**Product**
A two-legged walking toy robot, battery powered, with lights and sound and a blaster in its right fist. It is for children from about five years, who want a robot that walks by itself and can be posed. It fills the gap between our still figures and radio-controlled toys.

**Volume and price**
- 100,000 a year.
- Factory cost under 7 USD, packed, to sell near 25 USD.

**Size and look**
- About 300 mm tall and at most 175 mm wide, in scale with the range.
- About 500 g with cells.
- Iridescent blue-green body, gold trim, red lights in head, chest and blaster.

**Play**
- Walks forward at 70 mm/s or more on tables and smooth floors, with fresh cells.
- Arms can be posed through at least 150 degrees, the head at least 25 degrees to each side. They stay where they are put.
- Stands on an 8 degree slope in any pose.
- Runs 2.5 hours on a set of cells.

**Power**
- 3 V from AA cells (IEC LR6, up to 14.5 mm across and 50.5 mm long).
- Cells come out only with a tool.
- A cell put in backward does no harm.

**Abuse**
- Antennas, crown, blaster tip, arms and feet take a child's pull of 70 N.
- The chest window takes a thumb at 70 N.
- Legs held fast while the motor runs, or forced by hand, do no damage.
- Indoor use. Mechanical safety to ASTM F963.

**Who makes it**
We are a toy maker with our own toolroom, plastics moulding, decorating and assembly lines. Regional suppliers do sheet metal, die casting, machining, wire goods, blow moulding, rubber, electronics, plating and print.

# The design

**What the brief asks of the mechanism**

The hard cases are a 70 N pull at a foot, 142 mm below the hip, and a leg held while the motor runs. Walking takes little force, yet most of what the motor gives. About 570 g weighs 5.6 N, and rising over a leg that leans 11.4° needs 5.6 × tan 11.4° = 1.1 N at the foot, plus 0.7 N for the drag that holds the toy on a slope, and rolling friction.

**How it walks**

1. *Shuffle, don't step.* The feet are 61 mm wide and their inner edges lie 7 mm from the middle. To lift one foot, the body would first have to shift more than 7 mm sideways, which needs another mechanism. Driven wheels in fixed legs would be simple, but power would have to go down 120 mm of leg and the toy would not seem to walk. So both feet stay down and slide in turn. Each has two axles, and each axle has rubber-tyred rollers, a ratchet wheel and a leaf pawl, so the foot rolls forward and grips backward.

2. *One motor, two opposed cranks.* A motor for each leg would need a second set of gears, and the legs would drift out of step. The cost aim settles it. Each crank pin has a throw of 4 mm and runs in a slot 22 mm above the hip, in a lever that reaches 121 mm down to the ankle. The lever swings 11.4° one way and 9.5° the other, so each foot moves 44 mm and a crank turn gives 88 mm.

3. *Level feet.* With a stiff ankle, 11.4° of lean would lift one axle of the 63.5 mm wheelbase by 12.6 mm. A bar 16 mm behind the lever, and as long, makes a parallelogram.

**Power and the blocked leg**

4. *Motor and gears.* A 130-size 3 V motor stands upright. Lying across, its can, shaft and tags need 38 mm, but the gearbox is 31 mm wide and wires pass beside it. A 9:24 crown stage turns the drive. Stages of 10:32, 10:34 and 10:38 bring the ratio to 110:1, so 6,600 rpm becomes 60 rpm.

5. *Torque.* The motor gives 0.8 N mm × 110 × 0.6 = 53 N mm at the crank. At the weaker mid-stroke, 53 N mm × 18 / (4 × 121) leaves 2.0 N at the foot, against 1.1 N for the lean and 1.8 N with the pawls' drag.

6. *Clutch.* The last gear is loose on the crankshaft. A spring holds it on 45° dogs, which should slip at 70 to 90 N mm. Near dead centre a forced leg could still overload the crank, so a fork in the lever meets the second hip pin just past both ends of the stride.

7. *Hip pins.* A sideways 70 N at the floor bends a 5 mm pin with 70 × 142 / 12.3 = 810 MPa. The soft wire of the other pins would bend, so these two are boron steel, hardened to 36 HRC. The levers are PA6 with 30% glass.

**Arms and head that pose**

8. *Arms.* A pin on each shoulder hub rides in a second slot at the lever's top and swings the arm about 11° each way, without another drive. The arm sits on the hub against a squeezed rubber ring, meant to slip near 0.2 N m. Arm and blaster need at most 0.6 N × 86 mm = 0.05 N m. Stops allow 180°.

9. *Head.* A flanged neck turns in the torso against a similar ring, 30° each way.

**Cells, lights and wires**

10. *Cells in the back.* In the legs they would lie lower, but would need two doors and leads that flex at the hips. In the back they balance the forward arms. The door has two hooks and a captive screw. Shoulders beside each plus plate stand 0.6 mm proud of it, so a reversed cell makes no contact.

11. *Board and leads.* The board sits behind the chest window. Its four plugs have 2, 3, 4 and 5 poles, so none can be swapped. Four wires pass up the hollow neck, and two go through the right shoulder hub to the blaster, all with slack for the joints. The speaker faces slots in the back of the head.

**Making 100,000 a year**

- Shells and trim: ABS. The shells are moulded in halves with screw posts inside, which blow moulding can't give. Walls are 2 mm on head and chest, 1.6 on the back and 1.5 on the limbs, to save mass. Faces need draft; legs, feet, dome and antennas need slides. Body shells are lacquered, trim is plated gold.
- Gears, hubs and rollers: acetal, with PA6 for the crown gear, third gear and clutch ring. Small gears are gated round the bore.
- Bearings: greased plain holes in the mouldings, which saves bushes. Long drafted bores keep a straight land of 3 mm or more.
- Windows: clear red PS, heat-staked. Blaster tip: PC.
- Pins and shafts: headed from wire. Pawls and contacts: stamped. Springs: coiled.
- Bought: motor, speaker, switch, lamps, connectors, rubber rings, clips, screws, the door's washer and the cells.
- Foot covers, soles, bars and crank discs each serve both sides from one tool.

**Putting it together**

1. Lay gears, shafts, clutch, motor and the right crank in the right gearbox half, close it and press on the left crank.
2. Build the feet, pin lever and bar to each, and close the leg shells round them.
3. Hang both legs on the gearbox with the two hip pins and clips.
4. Close blaster, arms and head.
5. Screw board and gearbox into the torso front, lay in the head, plug in all leads, then hook in the arms.
6. Close the back; add belt, cells and door.

For service, six torso screws open the back. The cells need only the door screw.

**Check against the brief**

- Height: met, 300 mm; it bobs by about 2 mm as it walks.
- Width: met, 173.6 mm over the shoulder caps, and 174.2 with the 0.3 mm of end play at each shoulder. The limit of 175 mm leaves 0.4 mm a side for moulding tolerances.
- Mass: missed, about 570 g estimated. The walls are already thinned, and shedding 70 g more would cost strength against the 70 N pulls: will the buyer take 570 g?
- Speed: to be tested. A full ratchet tooth lost in each stroke costs 7.5 mm a turn and leaves about 80 mm/s.
- Posing range: met, 180° for 150° asked and 30° for 25°. Holding: to be tested.
- Slope: to be tested; estimated 10° with arms overhead before it tips. Facing downhill, 5.6 × sin 8° = 0.8 N pulls on rollers that turn forward, so each foot needs a drag of at least 0.4 N. By estimate the pawls just give it. A tooth lifts the 0.15 mm leaf by 0.9 mm and stores ½ × 1 N/mm × 0.9² = 0.4 N mm, which is lost when the leaf drops; rubbing, at an assumed friction of 0.2, takes 0.2 × 0.85 N × 2.35 mm = 0.4 N mm more. A tooth rolls 3.8 mm, so the two pawls of a foot hold 2 × 0.8 / 3.8 = 0.42 N, and the toy settles by about a tooth at most. Leaves of 0.12 mm would hold only 0.2 N. The drag loads both levers, with their crank pins 18 and 26 mm above the hip, and raises the walking load to 1.1 + 0.42 × (1 + 18/26) = 1.8 N of the 2.0 N available, before rolling friction. With all pawls in step it peaks near 0.6 N a foot, and the load at 2.1 N; the motor then slows, and the clutch holds up to 70 × 18 / (4 × 121) = 2.6 N. So walking with the drag must be tested too; if no leaf suits both slope and walking, the motor must be stronger.
- Running time: to be tested. Motor and lamps need 0.48 A × 2.5 h = 1.2 Ah; the speaker's share must be added once its circuit is drawn.
- 3 V from AA cells, tool access, reversed cell: met. The largest cell, 14.5 × 50.5 mm, fits too: it has 15 mm across and leaves its spring 4.7 mm.
- Colours: met for blue-green, gold and red. The lacquer's iridescence isn't specified yet and needs a sample.
- Lights and sound: missed so far. Lamps and speaker have their places, but the board's circuit isn't drawn yet: the voice chip, the motor's and speaker's transistors, the fuse and the lamps' resistors have to be chosen and laid out.
- Pulls of 70 N: to be tested. The hip pin has little in reserve; the lever is estimated at 90 MPa, and at 100 MPa round its upper slot when an arm is forced on its stop. Damp PA6-GF30 breaks near 110 MPa, so a pin or lever that fails must be thicker. Antennas, crown and blaster tip have still to be calculated.
- Thumb on the window: to be tested; estimated 22 MPa in its 2.4 mm.
- Blocked or forced legs: to be tested; the slip torque depends on grease.
- ASTM F963: to be tested.
- Cost: not costed; parts, finishing, assembly and packing must be priced against the 7 USD before release. One motor, plain bearings and shared tools serve it.
- Open weakness: 0.6 mm of play in the ankle linkage lets a foot pitch by 0.6/16, about 2°, which may come off the 10° on the slope. If less than 8° is left, the linkage needs tighter bores.

design.py (build123d, millimetres) builds the pieces and their assembly, and ends with product, the parts list, where each made piece names the folder of its shop programs. Its other words: bodies: what moves as one, the first standing still; joins: how the copies of a body hold; joints: a tree, each at 0 in the pose drawn; stops: copies that meet at the end of a range; loops: pins that close a linkage; couples: gears, screws, belts and cables; rolls: how it runs on the floor; springs: their two ends; cables: drawn only; order: each copy with the way it comes from, and how far; show: about six seconds of the product at work; along: threaded on before the wire is fixed; bends: pressed aside as the other moves; yearly: how many are made in a year; spec: the ratings, loads, sizes and flows of such a product; drives: what moves each axis; tools: tool points with their payload. Part 1 of 4:

FILE: design.py
"""Battery walking toy robot: one motor, opposed cranks, level feet on ratchet rollers, swinging arms, lamps and sound.

x runs to the robot's left, y to its back, z up. Shells are moulded halves that meet in a seam.
"""

from bisect import bisect
from collections import namedtuple
from functools import cache
from itertools import accumulate
from math import asin, atan2, copysign, cos, degrees, dist, hypot, pi, radians, sin, sqrt, tan

from build123d import *


# Seams. A place in a seam is (u, v); a level is the distance from it.
FACING = Plane.XZ  # head, torso and belt: (x, z), levels toward the front
SIDEWAYS = Plane.YZ  # limbs, blaster and gearbox: (y, z), levels toward the robot's left
FRONT, REAR = 1, -1
LEFT, RIGHT = 1, -1
OUTER, INNER = 1, -1  # limbs are drawn as the left ones

# A sculpted form runs along u or v of its seam. A row is (place, from, to, height on the plus side, height on the minus side, fullness).
# start and end round it off: (depth, share of the width that is left, share of the height that is left); None leaves it open.
Form = namedtuple("Form", "seam along start end step rows")
STEP = 2.5

# Mouldings
WALL, THIN_WALL, LIMB_WALL = 2, 1.6, 1.5
RIB = 1.4
SHELL_DRAFT, DRAFT, BOSS_DRAFT, BORE_DRAFT, WINDOW_DRAFT = 2, 1, 0.7, 0.55, 4
LIP, LIP_PLAY = 1, 0.1
TIGHT = 0.05  # by which a bore is under its steel shaft
SNUG, RUNNING = 0.07, 0.1  # by which a bore is over a steel pin that it holds, or that it turns on
LAND = 3  # of a drafted bore is straight and bears
FAR = 45  # a level beyond every skin
ON_FLOOR = (Align.CENTER, Align.CENTER, Align.MIN)

# Tapping screws 2.6 and 2.2, with their posts and wells
SCREW, SMALL_SCREW = 2.6, 2.2
SCREW_HEADS = {SCREW: (4.9, 2.16), SMALL_SCREW: (4.2, 1.83)}
PILOT, SMALL_PILOT, SCREW_HOLE, SMALL_HOLE = 2.05, 1.75, 2.8, 2.4
POST, SMALL_POST, WELL, WELL_BORE, WELL_FLOOR, SOCKET = 5.5, 4.6, 8.4, 5.5, 1.8, 1.2
STAKE_POST, STAKE_PIN, STAKE_HEAD, STAKE_HIGH = 4.4, 2.4, 3.8, 1
RING_CORD, RING_GAP = 1.5, 1.25  # greased rubber rings, squeezed by a sixth or more against a thrust face: an arm slips at 0.2 N m, the head at 0.4
LAMP, LAMP_FLANGE, LAMP_PITCH = 5, 5.8, 2.54  # 5 mm LED

# Head, about the centre of the helmet
HEAD_Z = 268.5
HELMET, HELMET_TOP = 28.5, 24.6
EAR, EAR_X, EAR_Z, EAR_FACE = 16.4, 24, -1.2, 36.6
JAW = Form(FACING, "v", (8, 0.66, 0.62), None, STEP, (
    (-27, -29.5, 29.5, 28.5, 27, 2.4), (-15, -30.3, 30.3, 30, 28, 2.4), (-4, -29.9, 29.9, 30.4, 28, 2.4), (4, -29, 29, 30.2, 27, 2.45), (12, -27.4, 27.4, 29.5, 25, 2.5)))
MASK_EDGE = ((0, -2.4), (5, -2.9), (10, -4.5), (15.5, -6.3), (19.5, -3.6), (22.6, 2), (24.9, 8.5))
MASK_BEAD, NAPE_Z = 1.7, -12.5
VISOR, VISOR_Z, VISOR_BEAD = (16.6, 8.2), 8.8, 1.3
MOUTH_SLOTS, MOUTH_WIDE = ((-7, -14, 8.4), (0, -13.4, 11), (7, -14, 8.4)), 2.8  # x, z, length
SLOT_RIM, SLOT_RIM_HIGH = 0.9, 0.4  # round the slots of mouth and chest
HEAD_SCREWS = ((-20, -10, 19), (20, -10, 19))  # u, v, depth of the pilot
VISOR_STAKES, VISOR_PAD = ((-5, -4.6), (5, -4.6)), (24.7, 22.7)
LENS, LENS_GAP, LENS_LAP = 1.3, 0.2, 2
CHEST_LENS = 2.4  # nothing backs it: a thumb's 70 N gives 22 MPa at the grid
GRID, GRID_LINE, GRID_DEEP, GRID_TURN = 4.4, 0.7, 0.25, 22
DOME, DOME_TOP, DOME_NECK, DOME_FLANGE = 14.2, 31.5, 11, 13
DOME_GROOVE = (HELMET_TOP + 0.2, HELMET_TOP - WALL - 0.05)
ANTENNA_BASE, ANTENNA_CONE, ANTENNA_PEG, ANTENNA_FLANGE = 10.2, (6, 6.6), 6.4, 8.5
ANTENNA_STAGES = ((((0.6, 3), (6.9, 3), (7, 11.6, 0.6), (0.7, 11.6)), 2.2), (((0.3, 8), (6, 8), (5.1, 24.3, 1.6), (1, 24.3, 1.6)), 1.7))  # outline, half thickness
ANTENNA_RIBS = (3.7, -1.5)
SPEAKER, SPEAKER_RIM, SPEAKER_HIGH, SPEAKER_MAGNET, SPEAKER_Y = 29, 2.4, 6.5, 14, 20.2
SOUND_SLOTS, SOUND_RING = 6, 7
BRACKET_TUBE, BRACKET_FIN = 12, (3.4, 15, 18.6)  # the fin's foot, the start of its tip, and its top

# Neck, above the floor
NECK, NECK_BORE, NECK_FLANGE, NECK_COLLAR, NECK_LUG, NECK_LUG_WIDE, NECK_TURN = 11, 8.8, 15, 17.5, 18.5, 7, 30  # radii
TORSO_TOP = 240.6
NECK_LEDGE, NECK_THICK, NECK_STOP = 236.8, 2.1, 2.4
NECK_FLANGE_Z = NECK_LEDGE - RING_GAP
NECK_PLAY, NECK_CONE = 0.1, 1.5  # collar and seat meet at the bore's edge and part outward by this angle, for draft

# Torso, above the floor
CHEST = Form(FACING, "v", (2.5, 0.55, 0.75), (10, 0.78, 0.47), STEP, (
    (166, -15, 15, 25.5, 12, 1.7), (170, -28, 28, 29, 17, 1.7), (174, -41.5, 41.5, 31, 23, 2), (178, -46.5, 46.5, 32.5, 27, 2.5), (185, -49.3, 49.3, 34, 30, 3),
    (195, -50.2, 50.2, 35.4, 31.5, 3.3), (205, -50.2, 50.2, 36, 32, 3.4), (217, -49.9, 49.9, 35, 32, 3.4), (229, -49.3, 49.3, 31.5, 31, 3.4), (240.4, -48.4, 48.4, 27, 30, 3.4)))
WAIST = Form(FACING, "v", None, None, STEP, (
    (150.5, -41, 41, 25, 25, 3.5), (159, -41.2, 41.2, 25.2, 25.2, 3.5), (166, -40.4, 40.4, 24.8, 24.8, 3.5), (173, -39, 39, 24.4, 23.5, 3.5), (184, -38, 38, 24, 22, 3.5)))
FLANK, FLANK_DEEP, FLANK_END = ((22.5, 163), (40, 161.4), (37.4, 174.5)), 1, 15
LUGS = tuple(Form(FACING, "v", None, (4.5, 0.25, 0.9), 1.6, (
    (232, x - 5, x + 5, 16.5, 12, 6), (243, x - 4.9, x + 4.9, 13.5, 10, 6), (251, x - 4.7, x + 4.7, 9, 7, 6))) for x in (-35.2, 35.2))
WINDOW, WINDOW_Z, WINDOW_BEAD = (16.7, 8.4), 209.5, 1.1
CHEST_SLOTS, CHEST_SLOT, CHEST_SLOT_Z = (-34, -23.8, 23.8, 34), (17.8, 5), 202.4
STUDS, STUD_Z, STUD_BALL, STUD_HIGH = (-12.3, 0, 12.3), 194, 6, 2.3
CHEST_STAKES, CHEST_PAD = tuple((s * 18.3, z) for z in (196.5, 214.5) for s in (-1, 1)), (32.2, 29.2)
TORSO_SCREWS = tuple((s * x, z, deep) for x, z, deep in ((33, 232.6, 17), (41, 186.5, 19), (32, 160, 15)) for s in (-1, 1))
TORSO_MEET = 4  # level at which posts and wells meet
TORSO_SIDE = 50.4
SHOULDER_RIB_X, SHOULDER_RIB_HIGH, SHOULDER_WEBS = 39.8, 27, (0, -12.3)

# Battery pack, bay, door and switch, all on the back
PACK, PACK_Z, PACK_Y = (62, 80), 197, 38
CELL, CELL_LONG, CELL_PITCH = 14.3, 50.3, 15  # IEC LR6 (AA)
BAY, BAY_Z, BAY_FLOOR = (30, 56), 199, 21.4  # two IEC LR6 cells
BAY_ENDS, CELL_Y = (BAY_Z - BAY[1] / 2, BAY_Z + BAY[1] / 2), BAY_FLOOR + CELL / 2
DOOR, DOOR_SCREW_Z, DOOR_CUP, DOOR_TABS, DOOR_TAB = (35, 61), 165, 8.2, (-7.5, 7.5), 4
DOOR_Y, DOOR_PILOT, WASHER, WASHER_THICK = PACK_Y - THIN_WALL, 7.4, 5, 0.4
STRIP, CONTACT_WIDE, CONTACT_HIGH, CONTACT_TAB, CONTACT_BARB = 0.4, 6.4, 13, 5, 0.3
CONTACT_TAIL, BRIDGE_TAIL, BRIDGE_BAR, SOLDER_EYE, SOLDER_EYE_AT = 5.4, 2.2, 3.2, 1.6, -3.6
ONE_POLE, TWO_POLES = (0,), (-CELL_PITCH / 2, CELL_PITCH / 2)
POLE_GUARD, POLE_GUARD_WIDE, POLE_GUARD_HIGH = 1, 2.4, 9.4  # a plus pip passes between them; a reversed cell stays 0.6 off the plate
CELL_SPRING, CELL_SPRING_WIRE, CELL_SPRING_COILS, CELL_SPRING_FREE = 4.8, 0.45, 4, 9  # 4 to 5.5 N on cells of 49.2 to 50.5; it goes solid without a set
CELL_SPRING_FITTED = round(BAY[1] - 2 * STRIP - CELL_LONG, 1)
SWITCH_AT, SWITCH_Y, SWITCH_HOLES, SWITCH_KNOB, SWITCH_TRAVEL = (-23.2, 196), 31.5, 15, 3, 3  # SS-12F15 slide switch

# Belt
BELT_LOW, BELT_TOP, BELT_SCREW_Z, BELT_SEAT = 134.6, 154.6, 145, 25.4
BELT = Form(FACING, "v", None, (1.6, 0.97, 0.95), 1.6, ((BELT_LOW, -44.4, 44.4, 27.5, 27.5, 5), (BELT_TOP, -44.2, 44.2, 27.5, 27.5, 5)))
BELT_OPENING = Form(FACING, "v", None, None, STEP, ((150, -41.45, 41.45, 25.45, 25.45, 3.5), (158, -41.45, 41.45, 25.45, 25.45, 3.5)))
BELT_BLOCK, BELT_BLOCK_X, BELT_BLOCK_FACE, BUCKLE = (19.2, 18), 18.2, 31, (19, 10)

# Board, behind the chest lens
BOARD, BOARD_CORNER, BOARD_THICK, BOARD_Y, BOARD_Z = (53, 25), 1.5, 1.6, -21, 214.5
BOARD_SCREWS = ((-12, 223.5), (12, 223.5))
PLUGS = {"blaster": (-22.8, 221.5, 2), "motor": (22.8, 208, 3), "head": (22.8, 220, 4), "cells": (-22.8, 210, 5)}  # x, z, poles: no two are alike
PLUG_PITCH, SOCKET_END, SOCKET_WIDE, SOCKET_HIGH, PLUG_HIGH, PLUG_GRIP = 2, 1.95, 4.5, 6, 8, 0.04  # JST PH, friction lock

# Arm, about the shoulder axis in the arm's seam
ARM_X, SHOULDER_Z = 64.5, 217.5
UPPER_ARM = Form(SIDEWAYS, "v", (9, 0.2, 0.3), (2.2, 0.8, 0.8), 1, (
    (-47, -17, 13, 13, 9.5, 3), (-36, -20, 17, 14.5, 9.8, 3), (-25, -21, 19, 15.6, 10.8, 3), (-13, -22.4, 22.5, 16.5, 12.9, 3.2), (-7.2, -23.2, 24.2, 17, 13.4, 3.3),
    (-5.4, -25, 24.5, 17.1, 13.5, 3.3), (5, -22.7, 23, 16.9, 13.5, 3.3), (12, -19.2, 19.5, 15.6, 13.5, 3.3), (18, -15.6, 15.6, 14, 13.4, 3.3)))
SHOULDER_TOP = Form(SIDEWAYS, "v", None, (9, 0.2, 0.3), 2, ((9, -13.6, 13.6, 12.4, 12.5, 3), (25, -13.6, 13.6, 12.4, 13.2, 3)))
BELLOWS = Form(SIDEWAYS, "u", None, None, 0.8, (
    (-44, -32, -17.6, 9.5, 8.5, 2.2), (-40.5, -32, -16, 10.2, 9.4, 2.2), (-38, -32, -15.4, 10.2, 9.4, 2.2), (-36.4, -32, -15.6, 9.3, 8.6, 2.2),
    (-34.6, -32, -13.9, 10, 9.2, 2.2), (-32.4, -32, -13.2, 9.8, 9, 2.2), (-30.8, -32, -13.4, 8.8, 8.1, 2.2), (-29, -32, -11.4, 9.4, 8.6, 2.2),
    (-25, -32, -10.2, 9, 8.2, 2.2), (-17, -32, -10, 8, 7, 2.2)))
FOREARM = Form(SIDEWAYS, "u", None, (8, 0.3, 0.3), 1.1, (
    (-74, -46.5, -21, 12, 11, 2.5), (-68, -48, -19.6, 13.5, 13, 2.5), (-64.8, -49, -19.2, 13.8, 13.8, 2.5), (-62.8, -50.6, -17.9, 15.2, 15.3, 2.5), (-59.8, -51.2, -17.5, 15.5, 15.8, 2.5),
    (-58.2, -50.9, -18.1, 15, 15.3, 2.5), (-56.4, -52.5, -16.8, 16.3, 16.8, 2.5), (-53.8, -53, -16.5, 16.5, 17.1, 2.5), (-52.2, -52.7, -17.1, 16, 16.6, 2.5), (-50.2, -54.3, -15.8, 17.2, 17.8, 2.5),
    (-43, -55.2, -15.2, 17.6, 18, 2.5), (-35, -55.2, -19, 17.3, 17, 2.5), (-25, -53.5, -23, 15.6, 14, 2.5), (-13, -50, -26, 11, 8, 2.5), (-3, -45, -29, 8, 6, 2.5)))
FINGER_CREASES = (-42.6, -33.4, -24.2)
FINGERS = Form(SIDEWAYS, "v", (5, 0.6, 0.5), (8, 0.35, 0.4), 1, (
    (-54.4, -94, -64, 16.2, 14.8, 3.2), *(row for z in FINGER_CREASES for row in (
        (z - 4.6, -96.2, -62, 17.6, 15, 3.2), (z - 1.8, -95.6, -62.3, 17, 14.5, 3.2), (z, -94.2, -63, 15.8, 13.2, 3.2), (z + 1.8, -95.6, -62.3, 17, 14.5, 3.2))),
    (-19.6, -95.6, -62, 17.4, 15, 3.2), (-14.4, -94.6, -62, 16.8, 15, 3.2)))
THUMB = Form(SIDEWAYS, "u", (8, 0.25, 0.4), (9, 0.25, 0.5), 2, ((-89.5, -29, -16.2, 6, 21.3, 3.4), (-65, -30, -17, 6, 21, 3.4)))
PALM = Form(SIDEWAYS, "u", (7, 0.45, 0.45), (9, 0.4, 0.5), 2, ((-87.5, -46.5, -23.5, 7, 20, 3), (-60, -48, -23.5, 7, 20, 3)))
ELBOW_KNOBS = {OUTER: ((-11, -26), 16, 19.2), INNER: ((-5, -37.5), 15, 13)}  # place, diameter, height
ARM_SCREWS = ((16.5, -4, 12), (8, -29, 12), (-44, -47.5, 12.5))
ARM_WEBS = (((4, 0), (20, RIB)), ((4, 0), (20, RIB)), ((0, -6), (RIB, 12)))  # offset and size of the web that ties each post to the wall
FIST_POST, DOWEL, DOWEL_POST = (-79, -33), 2.6, 4
SHOULDER_CAP, FOREARM_CAP = ((0, 0), 26.5, 17.3, 5), ((-41, -35), 17, 17.8, 3.2)  # place, diameter, level of its seat, height
CAP_SPIGOT = 8
ARM_SEAT, ARM_PAD = 11.2, 29  # level and diameter of the friction ring's seat inside the arm
STOP_RING, ARM_DOWN, ARM_UP = (11.6, 14.8), 30, 150  # radii of the stop wall and of the lug; they bear 70 N at the fist

# Shoulder hub, from the robot's middle
HUB, HUB_SPIGOT, HUB_FLANGE, HUB_PLATE, HUB_POST, HUB_DRAFT = 20, 16, 24, 3, 7.5, 0.6
HUB_SCREWS = ((-5.2, 0.8), (5.2, 0.8))  # off centre, so that the retainer fits one way only
HUB_WINDOW, RETAINER_WINDOW = (4.9, 12.4), (4.9, 7)  # they pass the blaster's plug; the retainer's dogs fill the ends of the hub's window
RETAINER, RETAINER_THICK, RETAINER_LUG = 21, 3, 48  # the lug in degrees
ROCKER_X, ROCKER_REACH, ROCKER_END = 26, 38, 9  # the rocker's inner face; how far up the lever its pin rides; its width at the pin
HUB_END = ARM_X - ARM_SEAT + RING_GAP

# Blaster, about its bore above the grip
BLASTER_AT = (-79, 1.6)
BLASTER_BLOCKS = (  # outline, half width
    (((-25.5, -10.5), (8, -11.8), (8, 3.6), (-25.5, 3)), 6.4),
    (((3.2, -11.2), (9, -11.2), (9, 4.4), (3.2, 4.4)), 7.7),
    (((6.6, -13), (13, -13), (15.5, -9), (14.5, 2), (9.5, 9.2), (6.6, 9.2)), 9.3),
    (((11, -11), (30, -9, 3), (32, -3, 2), (11, 1.5)), 5.4))
GRIP, GRIP_HALF = ((-8, -41.5, 5), (8, -41.5, 5), (8, -6), (-8, -6)), 5.6
BLASTER_RIBS = (-12.5, -9.5, -6.5, -3.5, -0.5)
BLASTER_RAIL, BLASTER_RAIL_HALF = (-4.5, -6, 18, 1.8, 0.6), 7.6  # middle, length, height and corner
MUZZLE = ((0, -22.5), (7.6, -22.7), (8, -24.3), (16, -24.9, 1.2), (16, -28, 1.2), (9.5, -28.4), (9.1, -33, 0.7), (8.2, -33.3), (7.9, -38.6, 1.3), (0, -39.2))  # radius, y
TIP, TIP_FLANGE, TIP_ROOT, TIP_LONG = 5.8, 6.6, -35, 21.5
LAMP_Y = -25
GRIP_NOTCH = -25
BLASTER_SCREWS = ((-13, -5.6, 6.7), (10.8, -2, 8))

# Leg, about the hip axis in the leg's seam
LEG_X, HIP_Y, HIP_Z, ANKLE_Z, STRIDE = 37.5, -10, 142, 22, 8
LEG = (HIP_Z - ANKLE_Z) / cos(radians(STRIDE))
THIGH = Form(SIDEWAYS, "v", None, None, STEP, (
    (-56, -8.6, 21, 9, 19.2, 3.6), (-44, -9, 22, 9.4, 19.6, 3.6), (-39, -10.2, 23.5, 10.6, 19.8, 3.6), (-31, -11, 24.5, 10.7, 20.8, 3.6), (-20, -10.3, 24, 8.6, 21, 3.6), (-7, -7.2, 22, 3, 21, 3.8)))
SHIN = Form(SIDEWAYS, "v", None, (4, 0.8, 0.75), STEP, (
    (-130, -9.5, 30, 28.6, 28.6, 5), (-118, -13, 30, 28.6, 28.6, 5), (-109, -15.5, 30.5, 28.3, 28.5, 4.6), (-99, -19, 31, 27.8, 28.2, 3.9), (-85, -22.5, 31, 26.2, 27.4, 3.2),
    (-68, -19, 29, 21.5, 25.5, 3), (-53, -14.5, 26, 15, 22.8, 3.1), (-42.5, -12.4, 24.5, 12.2, 21.4, 3.3)))
SHIN_RING = Form(SIDEWAYS, "v", (1.6, 0.94, 0.94), (1.6, 0.94, 0.94), 0.6, ((-82.6, -23.7, 32.3, 27.2, 28.5, 3.2), (-79.2, -23.3, 32, 26.5, 28.2, 3.2)))
PANEL_SIDE = ((-2, -107.5), (-17.5, -107.5), (-26.8, -88.5, 2), (-18.4, -51, 1), (-15.4, -48.6), (-14.6, -45.2, 1), (-2, -45.2))
PANEL_FACE, PANEL_DRAFT = ((-23.4, -112), (23.4, -112), (12, -41), (-12, -41)), 6
STRIP_RECESS, STRIP_DEEP, STRIP_RIBS, STRIP_RIB_X = ((5.2, -82), (15, -82), (11.6, -56), (5.2, -56)), 1.1, 13, (6, 11)
KNEE, KNEE_KNOB, KNEE_HIGH = (7, -50.5), 15, {OUTER: 15, INNER: 24.8}
ANKLE_KNOB, ANKLE_KNOB_HIGH, ANKLE_GAP = 10, 29.9, 21.9
SHIN_HEM = ((-35, -5), (-35, -118), (-11.5, -118), (-6.5, -128, 6), (6, -128, 6), (14, -121.5, 6), (40, -118.5), (40, -5))
SHIN_ARCH = -106.2
LEVER_SCREWS, SHIN_SCREW = ((0, -15, 7), (0, -36, 11)), (24, -96, 12)

# Leg lever and levelling bar
# With 70 N at a foot, sideways or fore and aft, the lever sees 90 MPa and the hardened hip pin 800.
LEVER_X, LEVER_THICK, LEVER_WIDE, LEVER_SPACER, LEVER_RIB = 22.5, 3, 6.4, 9.5, 3.2
LEVER_HEAD = ((-4.2, 30), (-4.2, 34.3), (-5.8, 37, 3), (-5.8, 47.5, 5.5), (6.5, 47.5, 5.5))  # round the shoulder's slot; its neck clears the waist
# A fork in the lever's web meets the bar's hip pin just past both ends of the stride, and spares the crank.
LEVER_WEB = ((0, -72), (-3, -6), (-5.5, 0), (-5.5, 19), *LEVER_HEAD, (6.5, 14.5, 6), (18, 9.5, 2), (18, -7, 2), (9, -24, 20))
FORK_PLAY = 0.15
BAR_X, BAR_THICK, BAR_WIDE, BAR_BEHIND = 29, 3.5, 5.6, 16
HIP_SLEEVE, SLEEVE_FROM, SLEEVE_TO, BAR_SLEEVE = 9.4, 19, 35, 8.2
SLEEVE_WAIST = (SLEEVE_FROM + SLEEVE_TO) / 2 - LEVER_X
ANKLE_SLEEVE, ANKLE_SLEEVE_X = 7, (20.3, 30)
HIP_PIN, HIP_PIN_HEAD = 5, (8, 1.6)
CLIP, CLIP_GROOVE, CLIP_THICK = 9, 4, 0.7  # DIN 6799 E-clip
GROOVE_AT = (-SLEEVE_TO - CLIP_THICK - 0.15, -SLEEVE_TO - 0.1)
CRANK_PIN, CRANK_PIN_LONG, SLOT_WIDE = 4, 3.8, 4.2
ANKLE_PIN, ANKLE_PIN_LONG, HEEL_PIN, HEEL_PIN_LONG, HEEL_PIN_HEAD = 3, 53, 4, 43, (6, 1.2)

# Foot, about the floor under the ankle
SOLE_LOW, SOLE_TOP = 1.7, 3
HEEL, SKID, SKID_LOW = 55, (14, 2.6), 0.6  # with its arms overhead the toy still stands on a slope of 10 degrees
WELT, WELT_TOP, WELT_DRAFT = ((-30.6, -42.2, 22.5), (30.6, -42.2, 22.5), (29.8, HEEL, 25), (-29.8, HEEL, 25)), 11, 5
FOOT = Form(Plane.XY.offset(SOLE_TOP), "v", (21, 0.24, 0.62), (23.5, 0.2, 0.66), STEP, (
    (-40.6, -29.3, 29.3, 13.4, 13.4, 3.2), (-27, -29.4, 29.4, 15.6, 15.6, 3.4), (-16, -29.4, 29.4, 17.2, 17.2, 4.6), (-7, -29.3, 29.3, 14.2, 14.2, 3.3), (0, -29.2, 29.2, 13.2, 13.2, 3.2), (HEEL - 1.7, -28.4, 28.4, 13, 13, 3.5)))
BARREL, BARREL_HALF = ((-14.3, SOLE_TOP), (24.4, SOLE_TOP), (23.6, 35.5, 10), (-13.5, 35.5, 13)), 21.6
BARREL_SLOT = ((-17.5, -6.2), (17.5, -6.2), (17.5, 22), (-17.5, 22))
PIN_PAD_X = 17.9  # inside the barrel, so that each pin has 3.6 of wall at each end
FOOT_SCREWS, FOOT_MEET, FOOT_SEAT = ((-23, -13, 7), (23, -13, 7), (0, 28.5, 7)), 5.6, 3.8
AXLES, AXLE, AXLE_LONG, AXLE_RIB_X = (-27, 36.5), 2, 33, 10.4
TYRE, TYRE_TEETH, ROLLER, ROLLER_WIDE, ROLLER_FLANGE, ROLLER_X = 12, 24, 8.6, 5, 0.9, 11.4
TYRE_STRETCH = 0.03
RATCHET, RATCHET_ROOT, RATCHET_TEETH, RATCHET_WIDE = 8, 6.2, 10, 4.4
PAWL_THICK, PAWL_WIDE, PAWL_REACH = 0.15, 4.4, 11  # stiff enough to drag 0.4 N a foot, so that the toy doesn't roll off down a slope
AXLE_Z = TYRE / 2
PAWL_Z = AXLE_Z + RATCHET_ROOT / 2

# Gearbox, about the hip axis. Module 0.5; 24:9, 32:10, 34:10 and 38:10 give 110:1.
MODULE, PRESSURE, BACKLASH = 0.5, 20, 0.06
PINION_SHIFT, WHEEL_SHIFT = 0.25, -0.15  # with all play taken up, each mesh keeps a contact ratio over 1.1
MOTOR_TEETH, CROWN_TEETH, PINION_TEETH, SECOND_TEETH, THIRD_TEETH, OUTPUT_TEETH = 9, 24, 10, 32, 34, 38
MOTOR_TIP_CUT = 0.05  # leaves the motor's pinion a land of 0.2
TRAIN_ANGLES = (42, 126, 58)  # from the crank up to the crown
CRANK_THROW, CRANK_ABOVE, CRANK_DISC, CRANK_HUB, CRANK_HUB_X, CRANKSHAFT, CRANKSHAFT_LONG = 4, 22, 14, 8, 15, 3, 41
CRANK_FACE = LEVER_X - 0.5
CROWN_X, SECOND_X, THIRD_X, OUTPUT_X = (-8.7, -4.5, -3.05, 2), (-8.2, -5.2, 0.2), (-4.4, -1.4, 1.6, 7.2), (2, 6)  # their steps from right to left
CROWN_RING, CROWN_TOOTH = (5.6, 6.8), (1.1, 0.98, 0.26)  # radii; height, root and tip. The rim clears the second gear's pinion by 0.57
GEAR_FLOAT = 0.2  # at each end; the crown has both in front, as its teeth thrust it back
GEAR_SHAFT, GEAR_SHAFT_LONG, GEAR_SHAFT_HOLE, GEAR_BORE, GEAR_BOSS = 2, 27, 2.04, 2.1, 4
GATE_RING = 0.7  # the width of the gate round a gear's bore
GATE_BOSS, GATE_RECESS, GATE_RECESS_DEEP = 5.5, GEAR_BORE + 2 * GATE_RING + 0.3, 0.6  # the left bosses take what is left of that gate
OUTPUT_SLEEVE, OUTPUT_BORE = 5.4, 3.15  # the bore passes the shaft's knurl
CLUTCH, CLUTCH_THICK, CLUTCH_HUB, CLUTCH_GRIP, CLUTCH_DOGS, CLUTCH_DOG, CLUTCH_LIFT = 11.4, 2.6, 5.2, 6, 6, 0.9, 1.2
SPRING, SPRING_WIRE, SPRING_COILS, SPRING_FREE = 7.5, 0.8, 4, 11.8  # 10 to 13 N: greased, the gear lifts at 70 N mm and jumps at 90
CASE_HALF, CASE_BOSS, CASE_FRONT, CASE_BACK = 15.6, 18.8, -11.8, 20.8
CASE_TOP, CASE_BULGE, HIP_BOSS = 87.9, 28, 8.6
CASE = ((-5.4, -5, 4), (CASE_BACK, -5, 4), (CASE_BACK, 70, 3), (CASE_BULGE, 74.5, 4), (CASE_BULGE, CASE_TOP, 2.4), (-4, CASE_TOP, 2.4), (-4, 60, 3),
        (CASE_FRONT, 55, 4), (CASE_FRONT, 15, 6), (-5.4, 6.5, 4))
CASE_SCREWS = ((8, 8.6, 14), (-5.9, 50.4, 14), (23.2, 80.5, 14))
CASE_EAR_AT, CASE_EAR_Y = (18.6, 186), -12  # in the torso; levers and rockers pass the ears with all their play
CASE_SEAT_X, CASE_SEATS = 10, {FRONT: ((163, CASE_FRONT),), REAR: ((154, CASE_BACK), (222, CASE_BULGE))}  # height, and the face of the case
CASE_CHEEKS = {FRONT: (158, 17.5, 6), REAR: (222, -13, 14)}  # height, level and length
EAR_GUSSET = (183, 15)  # middle and height
MOTOR_CAN, MOTOR_FLATS, MOTOR_LONG, MOTOR_NOSE, MOTOR_TAIL, MOTOR_SHAFT, MOTOR_SHAFT_LONG, MOTOR_TAGS = 20, 15, 25, 6, 10, 2, 9.5, 7  # 130-size motor
MOTOR_RPM = 6600
WIRE = 1  # 28 AWG


def polar(radius, angle, centre=(0, 0)):
    return centre[0] + radius * cos(radians(angle)), centre[1] + radius * sin(radians(angle))


def slant(angle):
    return tan(radians(angle))


# The stride sets the crank: both pins lie in the slots of their levers.
CRANK_ANGLE = 90 - degrees(asin(CRANK_ABOVE * slant(STRIDE) / CRANK_THROW))
CRANK_AT = (polar(CRANK_THROW, CRANK_ANGLE)[1] * slant(STRIDE), CRANK_ABOVE)
THIRD_AT = polar(MODULE * (OUTPUT_TEETH + PINION_TEETH) / 2, TRAIN_ANGLES[0], CRANK_AT)
SECOND_AT = polar(MODULE * (THIRD_TEETH + PINION_TEETH) / 2, TRAIN_ANGLES[1], THIRD_AT)
CROWN_AT = polar(MODULE * (SECOND_TEETH + PINION_TEETH) / 2, TRAIN_ANGLES[2], SECOND_AT)
MOTOR_AT = (CROWN_AT[0], CROWN_AT[1] + 13)
GEAR_SEATS = ((CROWN_AT, CROWN_X), (SECOND_AT, SECOND_X), (THIRD_AT, THIRD_X))
RATIO = CROWN_TEETH / MOTOR_TEETH * SECOND_TEETH * THIRD_TEETH * OUTPUT_TEETH / PINION_TEETH ** 3
ROCKER = hypot(HIP_Y, SHOULDER_Z - HIP_Z - ROCKER_REACH)
SWING = [degrees(atan2(*CRANK_AT) + s * asin(CRANK_THROW / hypot(*CRANK_AT))) for s in (-1, 1)]  # how far a lever's top leans back at the crank's dead centres


def rocker_angle(lean):
    """How far a shoulder's rocker points back from straight down while its lever's top leans back by that angle."""
    ahead, up = -HIP_Y, SHOULDER_Z - HIP_Z
    along = ahead * sin(radians(lean)) + up * cos(radians(lean))
    reach = along - sqrt(along ** 2 - ahead ** 2 - up ** 2 + ROCKER ** 2)
    return degrees(atan2(reach * sin(radians(lean)) - ahead, up - reach * cos(radians(lean))))


# ---------------------------------------------------------------- Sculpted forms

def row_at(rows, s):
    """The row at s, on curves that pass through the given rows and never overshoot them."""
    def rate(i):
        i = min(max(i, 0), len(rows) - 2)
        return [(b - a) / (rows[i + 1][0] - rows[i][0]) for a, b in zip(rows[i], rows[i + 1])]

    def slope(i):
        return [2 * p * q / (p + q) if p * q > 0 else 0 for p, q in zip(rate(i - 1), rate(i))]

    k = min(max(bisect([r[0] for r in rows], s) - 1, 0), len(rows) - 2)
    h = rows[k + 1][0] - rows[k][0]
    t = (s - rows[k][0]) / h
    return [(1 + 2 * t) * (1 - t) ** 2 * a + t * (1 - t) ** 2 * h * p + t * t * (3 - 2 * t) * b + t * t * (t - 1) * h * q
            for a, b, p, q in zip(rows[k], rows[k + 1], slope(k), slope(k + 1))]


def evenly(points, count, apart):
    """Points at count even steps along a chain of points."""
    run, picked = [0, *accumulate(map(apart, points, points[1:]))], []
    for i in range(count + 1):
        k = min(bisect(run, s := run[-1] * i / count) - 1, len(points) - 2)
        picked.append([a + (b - a) * (s - run[k]) / (run[k + 1] - run[k]) for a, b in zip(points[k], points[k + 1])])
    return picked


@cache
def stations(form, inset=0):
    """The form's rows at even steps over its surface, with its ends rounded, all lying inset under its skin."""
    first, last = form.rows[0][0], form.rows[-1][0]
    fine = []
    for i in range(401):
        s, low, high, *heights, n = row_at(form.rows, first + (last - first) * (1 - cos(i * pi / 400)) / 2)
        for end, reach in ((form.start, s - first), (form.end, last - s)):
            if end and reach < end[0]:
                fall = 1 - sqrt(max(1 - (1 - reach / end[0]) ** 2, 0))
                pinch = (high - low) / 2 * fall * (1 - end[1])
                low, high, heights = low + pinch, high - pinch, [h * (1 - fall * (1 - end[2])) for h in heights]
        fine.append((s, low, high, *heights, n))
    if inset:
        skin, fine = fine, []
        first, last = first + (inset if form.start else -1), last - (inset if form.end else -1)
        for i in range(201):
            s = first + (last - first) * (1 - cos(i * pi / 200)) / 2
            near = [(r, sqrt(max(inset ** 2 - (r[0] - s) ** 2, 0))) for r in skin if abs(r[0] - s) <= inset + 1e-6]
            if not skin[0][0] + inset - 1e-6 <= s <= skin[-1][0] - inset + 1e-6:
                near.append((skin[0 if s < (first + last) / 2 else -1], inset))
            fine.append((s, max(r[1] + d for r, d in near), *(min(r[k] - d for r, d in near) for k in (2, 3, 4)),
                         min(near, key=lambda e: abs(e[0][0] - s))[0][5]))
        fine = [r for r in fine if r[2] - r[1] > 1.5 and min(r[3:5]) > 0.6]
    apart = lambda a, b: hypot(b[0] - a[0], max(abs(v - u) for u, v in zip(a[1:5], b[1:5])))
    rows = evenly(fine, max(round(sum(map(apart, fine, fine[1:])) / (min(2 * form.step, STEP) if inset else form.step)), 10), apart)
    for _ in range(2):  # cut the corners between rows
        rows = [rows[0], *([u + (v - u) * t for u, v in zip(a, b)] for a, b in zip(rows, rows[1:]) for t in (0.25, 0.75)), rows[-1]]
    return evenly(rows, len(rows) * 3 // 4, apart)


def spot(form, s, across, height):
    """A place along a form, across it and above its seam, as a point of the piece."""
    return form.seam.from_local_coords((s, across, height) if form.along == "u" else (across, s, height))


def arch(form, row, side, tilt):
    """Points along one section of a half form. Its sides lean in and its plane tilts toward the middle, for draft."""
    s, low, high, n = *row[:3], row[5]
    middle, half, height = (low + high) / 2, (high - low) / 2, row[3 if side > 0 else 4]
    lean = min(slant(SHELL_DRAFT) * height, 0.6 * half)
    turns = [k * pi / 200 for k in range(201)]
    rise = [sin(t) ** (2 / n) if 0 < k < 200 else 0 for k, t in enumerate(turns)]
    fine = [(middle + (half - lean * r) * copysign(abs(cos(t)) ** (2 / n), cos(t)), height * r) for t, r in zip(turns, rise)]
    return [spot(form, s - tilt * up, across, side * up) for across, up in evenly(fine, 40, lambda a, b: hypot((a[0] - b[0]) / half, (a[1] - b[1]) / height))]


@cache
def hull(form, side, inset=0):
    """The solid half of a form on one side of its seam, skinned through its stations."""
    first, last = form.rows[0][0], form.rows[-1][0]
    arches = [arch(form, row, side, slant(SHELL_DRAFT) * (2 * row[0] - first - last) / (last - first)) for row in stations(form, inset)]
    skin = Face.make_surface_from_array_of_points(arches, tol=0.02, min_deg=3, max_deg=3)
    edges = skin.edges().sort_by(lambda e: abs(form.seam.to_local_coords(e @ 0.5).Z))
    rails, ends = edges[:2], edges[2:]
    chords = [Edge.make_line(e @ 0, e @ 1) for e in ends]
    return Solid(Shell([skin, Face(Wire([*rails, *chords])), *(Face(Wire([e, c])) for e, c in zip(ends, chords))]))


def on_skin(form, side, across, s, sunk=0):
    """The point that lies sunk under a form's skin at that place."""
    _, low, high, plus, minus, n = row_at(stations(form, sunk), s)
    return spot(form, s, across, (plus if side > 0 else -minus) * (1 - abs((2 * across - low - high) / (high - low)) ** n) ** (1 / n))


# ---------------------------------------------------------------- Moulded features

def outline(corners, inset=0):
    """A face through corners (u, v) or (u, v, radius), inset from them."""
    area = sum(a[0] * b[1] - a[1] * b[0] for a, b in zip(corners, (*corners[1:], corners[0])))
    corners = list(corners)[::1 if area > 0 else -1]
    points, radii = [], []
    for before, here, after in zip((corners[-1], *corners), corners, (*corners[1:], corners[0])):
        a, b = (Vector(*here[:2]) - Vector(*before[:2])).normalized(), (Vector(*after[:2]) - Vector(*here[:2])).normalized()
        points.append(Vector(*here[:2]) + Vector(0, 0, inset).cross(a + b) / (1 + a.dot(b)))
        radii.append(here[2] - copysign(inset, a.cross(b).Z) if len(here) > 2 else 0)
    face = Face(Wire.make_polygon(points))
    for point, radius in zip(points, radii):
        if radius > 0.3:
            face = face.fillet_2d(radius, [face.vertices().sort_by_distance(point)[0]])
    return face if face.normal_at().Z > 0 else -face


def oblong(u, v, wide, high, radius=0):
    """The corners of a rectangle about (u, v)."""
    return [(u + a * wide / 2, v + b * high / 2, *([radius] if radius else [])) for a, b in ((-1, -1), (1, -1), (1, 1), (-1, 1))]


def stadium(u, v, long, wide, angle=90):
    """A slot with round ends about (u, v)."""
    a, r = (long - wide) / 2, wide / 2
    return Pos(u, v) * Rot(0, 0, angle) * Face(Wire([Edge.make_line((-a, -r), (a, -r)), Edge.make_three_point_arc((a, -r), (a + r, 0), (a, r)),
                                                     Edge.make_line((a, r), (-a, r)), Edge.make_three_point_arc((-a, r), (-a - r, 0), (-a, -r))]))


def sector(radii, start, end):
    """A part of a ring, between two angles."""
    arcs = [Edge.make_three_point_arc(*(polar(r, a) for a in (start, (start + end) / 2, end)[::way])) for r, way in zip(radii, (-1, 1))]
    return Face(Wire([arcs[1], Edge.make_line(arcs[1] @ 1, arcs[0] @ 0), arcs[0], Edge.make_line(arcs[0] @ 1, arcs[1] @ 0)]))


def block(seam, shape, start, end, draft=DRAFT):
    """A prism on a face or on corners, full size at level start and narrowing by draft toward level end."""
    face = shape if isinstance(shape, Face) else outline(shape)
    solid = Solid.extrude_taper(face, (0, 0, abs(end - start)), draft) if draft else Solid.extrude(face, (0, 0, abs(end - start)))
    return seam.offset(start).location * (solid if end > start else solid.mirror(Plane.XY))


def peg(seam, at, d, start, end, draft=BOSS_DRAFT):
    """A round boss or hole, d across at level start and widening by draft toward level end."""
    base = Plane(seam.from_local_coords((*at[:2], start)), x_dir=seam.x_dir.rotate(Axis((0, 0, 0), seam.z_dir), 20), z_dir=seam.z_dir * copysign(1, end - start))
    long = abs(end - start)
    return Solid.make_cone(d / 2, d / 2 + long * slant(draft), long, base) if draft else Solid.make_cylinder(d / 2, long, base)


def waisted(seam, at, d, level=0, land=0):
    """A through hole that is d across at that level, or along a land about it, and opens by its draft both ways."""
    half = [(d / 2, land / 2), (d / 2 + FAR * slant(BORE_DRAFT), land / 2 + FAR), (0, land / 2 + FAR)]
    return turned([(r, -z) for r, z in half[::-1]] + half[land == 0:], Axis(seam.from_local_coords((*at[:2], level)), seam.z_dir), seam.y_dir)


def bearing(seam, at, d, start, end):
    """A bore with a straight land at level start, behind which it opens by its draft toward level end."""
    long = abs(end - start)
    return turned(((0, 0), (d / 2, 0), (d / 2, LAND), (d / 2 + (long - LAND) * slant(BORE_DRAFT), long), (0, long)),
                  Axis(seam.from_local_coords((*at[:2], start)), seam.z_dir * copysign(1, end - start)), seam.y_dir)


def rib(seam, at, size, start, end):
    """A rib of that size at its tip, at level start, which thickens toward level end."""
    return block(seam, outline(oblong(*at, *size), -abs(end - start) * slant(BOSS_DRAFT)), end, start, BOSS_DRAFT)


def turned(profile, axis, start, sweep=360):
    """A solid of revolution from corners (radius, along) about an axis, begun in the direction start."""
    face = profile if isinstance(profile, Face) else outline(profile)
    return Solid.revolve(Plane(axis.position, x_dir=start, z_dir=Vector(start).cross(axis.direction)).location * face, sweep, axis)


def half_turned(seam, side, profile, axis):
    """The half of a solid of revolution that lies on one side of a seam through its axis."""
    return turned(profile, axis, (seam.z_dir * side).cross(axis.direction), 180)


def ball_profile(radius, centre, low, high):
    """The section of a ball cut off at low and high; the cut at high is a flat cone, for draft."""
    points = [(sqrt(radius ** 2 - (h - centre) ** 2), h) for h in (low, (low + high) / 2, high)]
    return Face(Wire([Edge.make_three_point_arc(*points), *Wire.make_polygon([points[2], (0, high + points[2][0] * slant(2)), (0, low), points[0]], close=False).edges()]))


def knob(seam, side, at, d, high, inset=0):
    """A round boss with a soft edge that rises from the seam."""
    r, top = d / 2 - inset, high - inset
    return turned(((0, 0), (r + top * slant(SHELL_DRAFT), 0), (r, top, 0.32 * d - inset), (0, top + 0.3)), Axis(seam.from_local_coords((*at, 0)), seam.z_dir * side), seam.y_dir)


def bead(points, radius, closed=False):
    """A round rib on the front, along points from the middle outward and mirrored. Closed, it returns to the middle; open, it runs out."""
    path = Edge.make_spline(points, [(1, 0, 0), (-1, 0, 0) if closed else Vector(points[-1]) - Vector(points[-2])])
    section = [(-1.2, -2.6), (-1.14, -1.9), (-1.09, -1.2), (-1.04, -0.55), *(polar(1, a) for a in range(180, -1, -30)), (1.04, -0.55), (1.09, -1.2), (1.14, -1.9), (1.2, -2.6)]
    rows = []
    for k in range(41):
        way = path % (k / 40)
        across, up = way.cross(Vector(0, -1, 0)).normalized(), Vector(0, -1 / hypot(way.X, way.Z), 0)
        size = radius if closed else radius * sqrt(1 - 0.93 * max(k / 5 - 7, 0) ** 2)
        rows.append([path @ (k / 40) + across * (a * size) + up * (b * (size if b > 0 else radius)) for a, b in section])
    skin = Face.make_surface_from_array_of_points(rows, tol=0.02, min_deg=3, max_deg=3)
    edges = skin.edges().sort_by(SortBy.LENGTH)
    rails = [e if (e @ 0 - rows[0][0]).length < (e @ 1 - rows[0][0]).length else e.reversed() for e in edges[2:]]
    faces = [skin, Face.make_surface_from_curves(*rails)]
    faces += [Face(Wire([e, Edge.make_line(e @ 0, e @ 1)])) for e in edges[:2] if abs((e @ 0).X) > 0.01]
    return Solid(Shell(faces + [f.mirror(Plane.YZ) for f in faces]))


def oval_ring(size, z, grow):
    """Half the way round an oval, from top to bottom."""
    return [((size[0] + grow) * sin(k * pi / 12), z + (size[1] + grow) * cos(k * pi / 12)) for k in range(13)]


def fused(solids):
    return solids[0].fuse(*solids[1:]) if len(solids) > 1 else solids[0]


def seam_face(seam, solids):
    """The outline that half bodies have in their seam."""
    return fused([f for s in solids for f in s.faces().filter_by(GeomType.PLANE) if abs(seam.to_local_coords(f.center()).Z) < 1e-3 and abs(f.normal_at().dot(seam.z_dir)) > 0.999])


def lip(seam, side, bodies, wall=WALL):
    """The tongue round a shell's rim that enters the other half."""
    ring = seam_face(seam, bodies(side, wall / 2 + LIP_PLAY / 2)) - seam_face(seam, bodies(side, wall - LIP_PLAY))
    return [Solid.extrude(f, seam.z_dir * -side * LIP) for f in ring.faces()]


def rebate(seam, side, bodies, wall=WALL):
    """The step round a shell's rim that takes the other half's lip."""
    return [Solid.extrude(f, seam.z_dir * side * (LIP + LIP_PLAY)) for f in seam_face(seam, bodies(side, wall / 2 - LIP_PLAY / 2)).faces()]


def posts(seam, side, places, meet, end=FAR):
    """Screw posts that stand from the level meet toward the wall on that side."""
    return [peg(seam, at, POST, meet, side * end) for at in places]


def pilots(seam, side, places, meet):
    """Their pilot holes, each with a lead-in."""
    return [turned(((0, 0), (PILOT / 2 + 0.3, 0), (PILOT / 2, 0.4), (PILOT / 2 - at[2] * slant(BORE_DRAFT), at[2]), (0, at[2])),
                   Axis(seam.from_local_coords((*at[:2], meet)), seam.z_dir * side), seam.y_dir) for at in places]


def wells(seam, side, places, meet, end=FAR, socket=SOCKET):
    """Tubes that sink the screws' heads down to the posts."""
    return [peg(seam, at, WELL, meet - side * socket, side * end) for at in places]


def well_holes(seam, side, places, meet, socket=SOCKET):
    """In each well: the socket for the post, the hole through the floor and the bore for the head."""
    mouth = [(0, -socket), (POST / 2 + 0.3, -socket), (POST / 2 + 0.08, 0), (SCREW_HOLE / 2, 0)] if socket else [(0, 0), (SCREW_HOLE / 2, 0)]
    bore = [(SCREW_HOLE / 2, WELL_FLOOR), (WELL_BORE / 2, WELL_FLOOR), (WELL_BORE / 2 + FAR * slant(BOSS_DRAFT), WELL_FLOOR + FAR), (0, WELL_FLOOR + FAR)]
    return [turned(mouth + bore, Axis(seam.from_local_coords((*at[:2], meet)), seam.z_dir * side), seam.y_dir) for at in places]


def stakes(places, pad, staked):
    """Pins that pass a lens; staked, their ends are melted down to heads."""
    tail = STAKE_HIGH * (STAKE_HEAD / STAKE_PIN) ** 2
    pins = [peg(FACING, at, STAKE_PIN, pad[0], pad[1] - (0 if staked else tail), -BORE_DRAFT) for at in places]
    return pins + [peg(FACING, at, STAKE_HEAD, pad[1], pad[1] - STAKE_HIGH, 0) for at in places if staked]


def oval(size, z, level, grow=0):
    return FACING.offset(level).location * Pos(0, z) * Wire([Edge.make_ellipse(size[0] + grow, size[1] + grow)])


def oval_window(size, z, start):
    """An oval opening in the front that flares outward from the level start."""
    return Solid.make_loft([oval(size, z, start, -0.5), oval(size, z, FAR, (FAR - start) * slant(WINDOW_DRAFT) - 0.5)], ruled=True)


def slot_rims(form, slots):
    """A low rim on a form's front round each slot (x, z, length, width)."""
    skin = Pos(0, -SLOT_RIM_HIGH, 0) * hull(form, FRONT)
    levels = [-on_skin(form, FRONT, x, z).Y for x, z, *_ in slots]
    return [(skin & block(FACING, stadium(x, z, long + 2 * SLOT_RIM + 1, wide + 2 * SLOT_RIM + 1), level - 5, level + 4, 5)).solid() for (x, z, long, wide), level in zip(slots, levels)]


def lattice(size, z):
    """The slanted grid that breaks up the light in a window."""
    with BuildSketch() as grid:
        with Locations((0, z)):
            Ellipse(size[0] + 0.8, size[1] + 0.8)
        with Locations(Location((0, z), GRID_TURN)), GridLocations(GRID, GRID, 9, 7):
            Rectangle(GRID - GRID_LINE, GRID - GRID_LINE, mode=Mode.SUBTRACT)
    return block(FACING, grid.faces().sort_by(SortBy.AREA)[-1], 12, FAR, 0)


# ---------------------------------------------------------------- Head

def mirrored(points):
    """Points from the middle outward, completed to both sides."""
    return [(-u, v) for u, v in points[:0:-1]] + list(points)


@cache
def head_bodies(side, inset=0):
    """Helmet, ears, and the mask or nape."""
    helmet = half_turned(FACING, side, ball_profile(HELMET - inset, 0, -21, HELMET_TOP - inset), Axis.Z)
    ears = [half_turned(FACING, side, ball_profile(EAR - inset, EAR_X, 19.5, EAR_FACE - inset), Axis((0, 0, EAR_Z), (s, 0, 0))) for s in (-1, 1)]
    if side == FRONT:
        edge = Edge.make_spline([(x * (1 + inset / 25), z - 0.7 - inset) for x, z in mirrored(MASK_EDGE)])
        rest = Wire.make_polygon([edge @ 1, (40, (edge @ 1).Y), (40, -40), (-40, -40), (-40, (edge @ 0).Y), edge @ 0], close=False)
        below = Solid.extrude(Pos(0, 1, 30 * slant(3)) * FACING.location * Face(Wire([edge, *rest.edges()])), (0, -FAR, -FAR * slant(3)))
    else:
        below = block(FACING, oblong(0, NAPE_Z - inset - 15, 80, 30), 1, -FAR, SHELL_DRAFT)
    return [helmet, *ears, (hull(JAW, side, inset) & below).solid()]

def neck_face(radius, way):
    """A point on the collar's underside (way 1) or on its seat (way -1). The friction ring draws the one down on the other."""
    return radius, TORSO_TOP + way * (radius - NECK - NECK_PLAY) * slant(NECK_CONE)


def neck(side):
    """Collar, journal and flange; their faces are flat cones, for draft."""
    (_, root), (_, rim), flange, top = neck_face(NECK, 1), neck_face(NECK_COLLAR, 1), NECK_FLANGE_Z, TORSO_TOP + 2.35
    return Pos(0, 0, -HEAD_Z) * half_turned(FACING, side, ((0, flange - NECK_THICK - 0.4), (NECK_FLANGE, flange - NECK_THICK), (NECK_FLANGE, flange - 0.06), (NECK, flange + 0.06), (NECK, root),
                                                           (NECK_COLLAR, rim, 0.6), (NECK_COLLAR, top), (0, top)), Axis.Z)


def head_openings(side):
    """For the dome's neck, the antennas' square pegs and the wires."""
    r = ANTENNA_PEG + 0.15
    notch = [(side * y, EAR_Z + z) for y, z in ((-r, 0), (0, r), (2 * LIP, r), (2 * LIP, -r), (0, -r))]
    return [peg(Plane.XY, (0, 0), 2 * DOME_NECK + 0.2, 20, 30, 0), peg(Plane.XY, (0, 0), 2 * NECK_BORE, -40, -20, 0), *(block(SIDEWAYS, notch, s * 33, s * 40, 0) for s in (-1, 1))]


def visor_rim():
    return bead([(x, -sqrt((HELMET - 0.45) ** 2 - x * x - z * z), z) for x, z in oval_ring(VISOR, VISOR_Z, 0.5)], VISOR_BEAD, closed=True)


def mask_rim():
    """The rolled edge of the mask."""
    return bead([on_skin(JAW, FRONT, x * 0.985, z - 1.3, 1) for x, z in MASK_EDGE], MASK_BEAD)


def head_windows():
    return [oval_window(VISOR, VISOR_Z, 15), *(block(FACING, stadium(x, z, long + 0.8, MOUTH_WIDE + 0.8), 34, 24, WINDOW_DRAFT) for x, z, long in MOUTH_SLOTS)]


def sound_slots():
    return [block(FACING, stadium(*polar(SOUND_RING, a), 7.4, 2.4, a), -30, -22, WINDOW_DRAFT / 2) for a in range(30, 390, 360 // SOUND_SLOTS)]


@cache
def make_head_front(staked=True):
    with BuildPart() as room:
        add(head_bodies(FRONT, WALL))
        add(posts(FACING, FRONT, HEAD_SCREWS, 0), mode=Mode.SUBTRACT)
        add([peg(FACING, at, STAKE_POST, VISOR_PAD[0], FAR) for at in VISOR_STAKES], mode=Mode.SUBTRACT)
    with BuildPart() as part:
        add(head_bodies(FRONT))
        add(neck(FRONT))
        add(visor_rim())
        add(mask_rim())
        add(slot_rims(JAW, [(*at, MOUTH_WIDE) for at in MOUTH_SLOTS]))
        add(room, mode=Mode.SUBTRACT)
        add(lip(FACING, FRONT, head_bodies))
        add(stakes(VISOR_STAKES, VISOR_PAD, staked))
        add(head_windows(), mode=Mode.SUBTRACT)
        add(head_openings(FRONT), mode=Mode.SUBTRACT)
        add(pilots(FACING, FRONT, HEAD_SCREWS, 0), mode=Mode.SUBTRACT)
    return part.part


@cache
def make_head_rear():
    seat, r = -SPEAKER_Y, SPEAKER / 2
    with BuildPart() as room:
        add(head_bodies(REAR, WALL))
        add(rebate(FACING, REAR, head_bodies))
        add(wells(FACING, REAR, HEAD_SCREWS, -THIN_WALL, socket=0), mode=Mode.SUBTRACT)
        # Speaker seat
        add(turned(((r + 0.35, seat + 2.6), (r + 1.5, seat + 2.6), (r + 1.8, -30), (r - 1.4, -30), (r - 1.2, seat), (r + 0.15, seat)), Axis((0, 0, 0), (0, -1, 0)), (0, 0, 1)), mode=Mode.SUBTRACT)
    with BuildPart() as part:
        add(head_bodies(REAR))
        add(neck(REAR))
        add(block(FACING, oblong(0, NECK_FLANGE_Z - HEAD_Z - 0.85, NECK_LUG_WIDE, 1.3), 2 - NECK_FLANGE, -NECK_LUG, BOSS_DRAFT))  # stop lug
        add(room, mode=Mode.SUBTRACT)
        add(sound_slots(), mode=Mode.SUBTRACT)
        add(head_openings(REAR), mode=Mode.SUBTRACT)
        add(well_holes(FACING, REAR, HEAD_SCREWS, -THIN_WALL, socket=0), mode=Mode.SUBTRACT)
    return part.part


@cache
def make_dome():
    """About the helmet's centre; its groove takes the helmet's crown."""
    (seat, under), bore = DOME_GROOVE, DOME_NECK - 1.8
    with BuildPart() as part:
        with BuildSketch(Plane.XZ):
            with BuildLine():
                TangentArc((0, DOME_TOP), (DOME, seat + 0.5), tangent=(1, 0))
                Polyline((DOME, seat + 0.5), (DOME, seat), (DOME_NECK, seat), (DOME_NECK, under), (DOME_FLANGE, under - 0.05),
                         (DOME_FLANGE, under - 1.4), (bore, under - 1.4), (bore - 0.15, seat + 2.3))
                TangentArc((0, DOME_TOP - WALL), (bore - 0.15, seat + 2.3), tangent=(1, 0))
                Line((0, DOME_TOP - WALL), (0, DOME_TOP))
            make_face()
        revolve(axis=Axis.Z)
    return part.part


def antenna_core():
    return peg(SIDEWAYS, (0, 0), 6.6, ANTENNA_CONE[1] - WALL, -4, DRAFT)


@cache
def make_antenna():
    """About the middle of the ear's face."""
    r, high = ANTENNA_CONE
    with BuildPart() as part:
        add(turned(((0, 0.15), (ANTENNA_BASE, 0.4), (ANTENNA_BASE, 1.3), (r, high), (0, high + 0.2)), Axis.X, (0, 0, 1)))
        for corners, half in ANTENNA_STAGES:
            add([block(FACING, corners, 0, side * half, 6) for side in (FRONT, REAR)])
        for z in ANTENNA_RIBS:
            add(turned(((0, -4), (1, -3.7, 0.5), (1.2, 0), (1, 3.7, 0.5), (0, 4)), Axis((high + 0.6, 0, z), (0, 1, 0)), (1, 0, 0)))
        with BuildSketch(SIDEWAYS.offset(1)):
            RegularPolygon(ANTENNA_PEG, 4)
        extrude(amount=-WALL - 1.6)
        add(turned(((0, -WALL + 0.05), (ANTENNA_FLANGE, -WALL - 0.1), (ANTENNA_FLANGE, -WALL - 1.3), (0, -WALL - 1.5)), Axis.X, (0, 0, 1)))
        add(antenna_core(), mode=Mode.SUBTRACT)
    return part.part


def visor_skin(inset):
    """A surface that follows the helmet's inside, and runs down behind the mouth."""
    r = HELMET - WALL - LENS_GAP - inset
    arc = Edge.make_three_point_arc(polar(r, -20), polar(r, 20), polar(r, 60))
    rest = Wire.make_polygon([arc @ 1, (0, (arc @ 1).Y), (0, -22), (r - 2.2, -22), arc @ 0], close=False)
    return turned(Face(Wire([arc, *rest.edges()])), Axis.Z, (0, 1, 0))


def stake_pads(places, pad):
    """Flat seats on a lens, and what is cut from them."""
    return ([peg(FACING, at, STAKE_POST + 1.2, pad[1], pad[0], DRAFT) for at in places],
            [peg(FACING, at, d, start, FAR, draft) for at in places for d, start, draft in ((STAKE_POST + 0.4, pad[0], DRAFT), (STAKE_PIN, pad[1], BORE_DRAFT))])


@cache
def make_visor_lens():
    """About the helmet's centre."""
    pads, holes = stake_pads(VISOR_STAKES, VISOR_PAD)
    with BuildPart() as part:
        with BuildSketch(FACING):
            with Locations((0, VISOR_Z)):
                Ellipse(VISOR[0] + LENS_LAP, VISOR[1] + LENS_LAP)
            with Locations((0, -7)):
                RectangleRounded(21, 25.4, 2)
        extrude(amount=FAR)
        add(visor_skin(0), mode=Mode.INTERSECT)
        add(visor_skin(LENS), mode=Mode.SUBTRACT)
        add(lattice(VISOR, VISOR_Z) - visor_skin(GRID_DEEP), mode=Mode.SUBTRACT)
        add(pads)
        add(holes, mode=Mode.SUBTRACT)
    return part.part


@cache
def make_lamp_bracket():
    """Lies under the head's screws: it holds the lamp, its tube backs the speaker, and its fin backs the visor against a finger.."""
    end, (foot, tip, top) = SPEAKER_HIGH - SPEAKER_Y, BRACKET_FIN
    reach = HELMET - WALL - LENS_GAP - LENS - 0.2
    low, high = ((-sqrt(reach ** 2 - z ** 2), z) for z in (tip, top))
    fin = block(FACING, oblong(0, (foot + top) / 2, THIN_WALL, top - foot), 0, reach, BORE_DRAFT) & block(SIDEWAYS, ((0, foot), low, high, (0, top)), -2, 2, 0)
    with BuildPart() as part:
        with BuildSketch(FACING):
            Circle(BRACKET_TUBE / 2 + 1)
            for u, v, _ in HEAD_SCREWS:
                SlotCenterPoint((u / 2, v / 2), (u, v), 7.6)
            SlotCenterPoint((0, top / 2 - 1), (0, top - 2), 6)
            Circle(LAMP / 2 + 0.05, mode=Mode.SUBTRACT)
            with Locations(*(at[:2] for at in HEAD_SCREWS)):
                Circle(SCREW_HOLE / 2, mode=Mode.SUBTRACT)
        extrude(amount=-THIN_WALL)
        add([peg(FACING, (0, 0), BRACKET_TUBE, end, -THIN_WALL), fin.solid()])
        add(peg(FACING, (0, 0), BRACKET_TUBE - 3, -THIN_WALL, end), mode=Mode.SUBTRACT)
        add(block(FACING, oblong(0, -5, 5, 6), end, -THIN_WALL), mode=Mode.SUBTRACT)  # way for the lamp's wires
    return part.part


# ---------------------------------------------------------------- Torso and belt

def pack(inset):
    """The battery pack on the back."""
    with BuildPart() as part:
        add(block(FACING, outline(oblong(0, PACK_Z, *PACK, 8), inset), 0, inset - PACK_Y, DRAFT))
        fillet(part.faces().sort_by(Axis.Y)[-1].edges(), WALL + 0.7 - inset)
    return part.solid()


@cache
def torso_bodies(side, inset=0):
    return [hull(form, side, inset) for form in (CHEST, WAIST, *LUGS)] + ([pack(inset)] if side == REAR else [])


def torso_openings():
    """Bearings of the neck and of both shoulders."""
    return [peg(Plane.XY, (0, 0), 2 * (NECK + NECK_PLAY), 230, 245, 0), *(peg(SIDEWAYS, (0, SHOULDER_Z), HUB - 0.3, s * 53, s * 27, HUB_DRAFT) for s in (-1, 1))]


def torso_ribs(side):
    """The ledge under the neck and the inner bearings of the shoulders."""
    ledge = rib(FACING, (0, NECK_LEDGE + 5), (2 * NECK_COLLAR + 2, 10), 0, side * FAR)
    return [ledge, *(rib(FACING, (s * SHOULDER_RIB_X, SHOULDER_Z), (RIB, SHOULDER_RIB_HIGH), 0, side * FAR) for s in (-1, 1))]
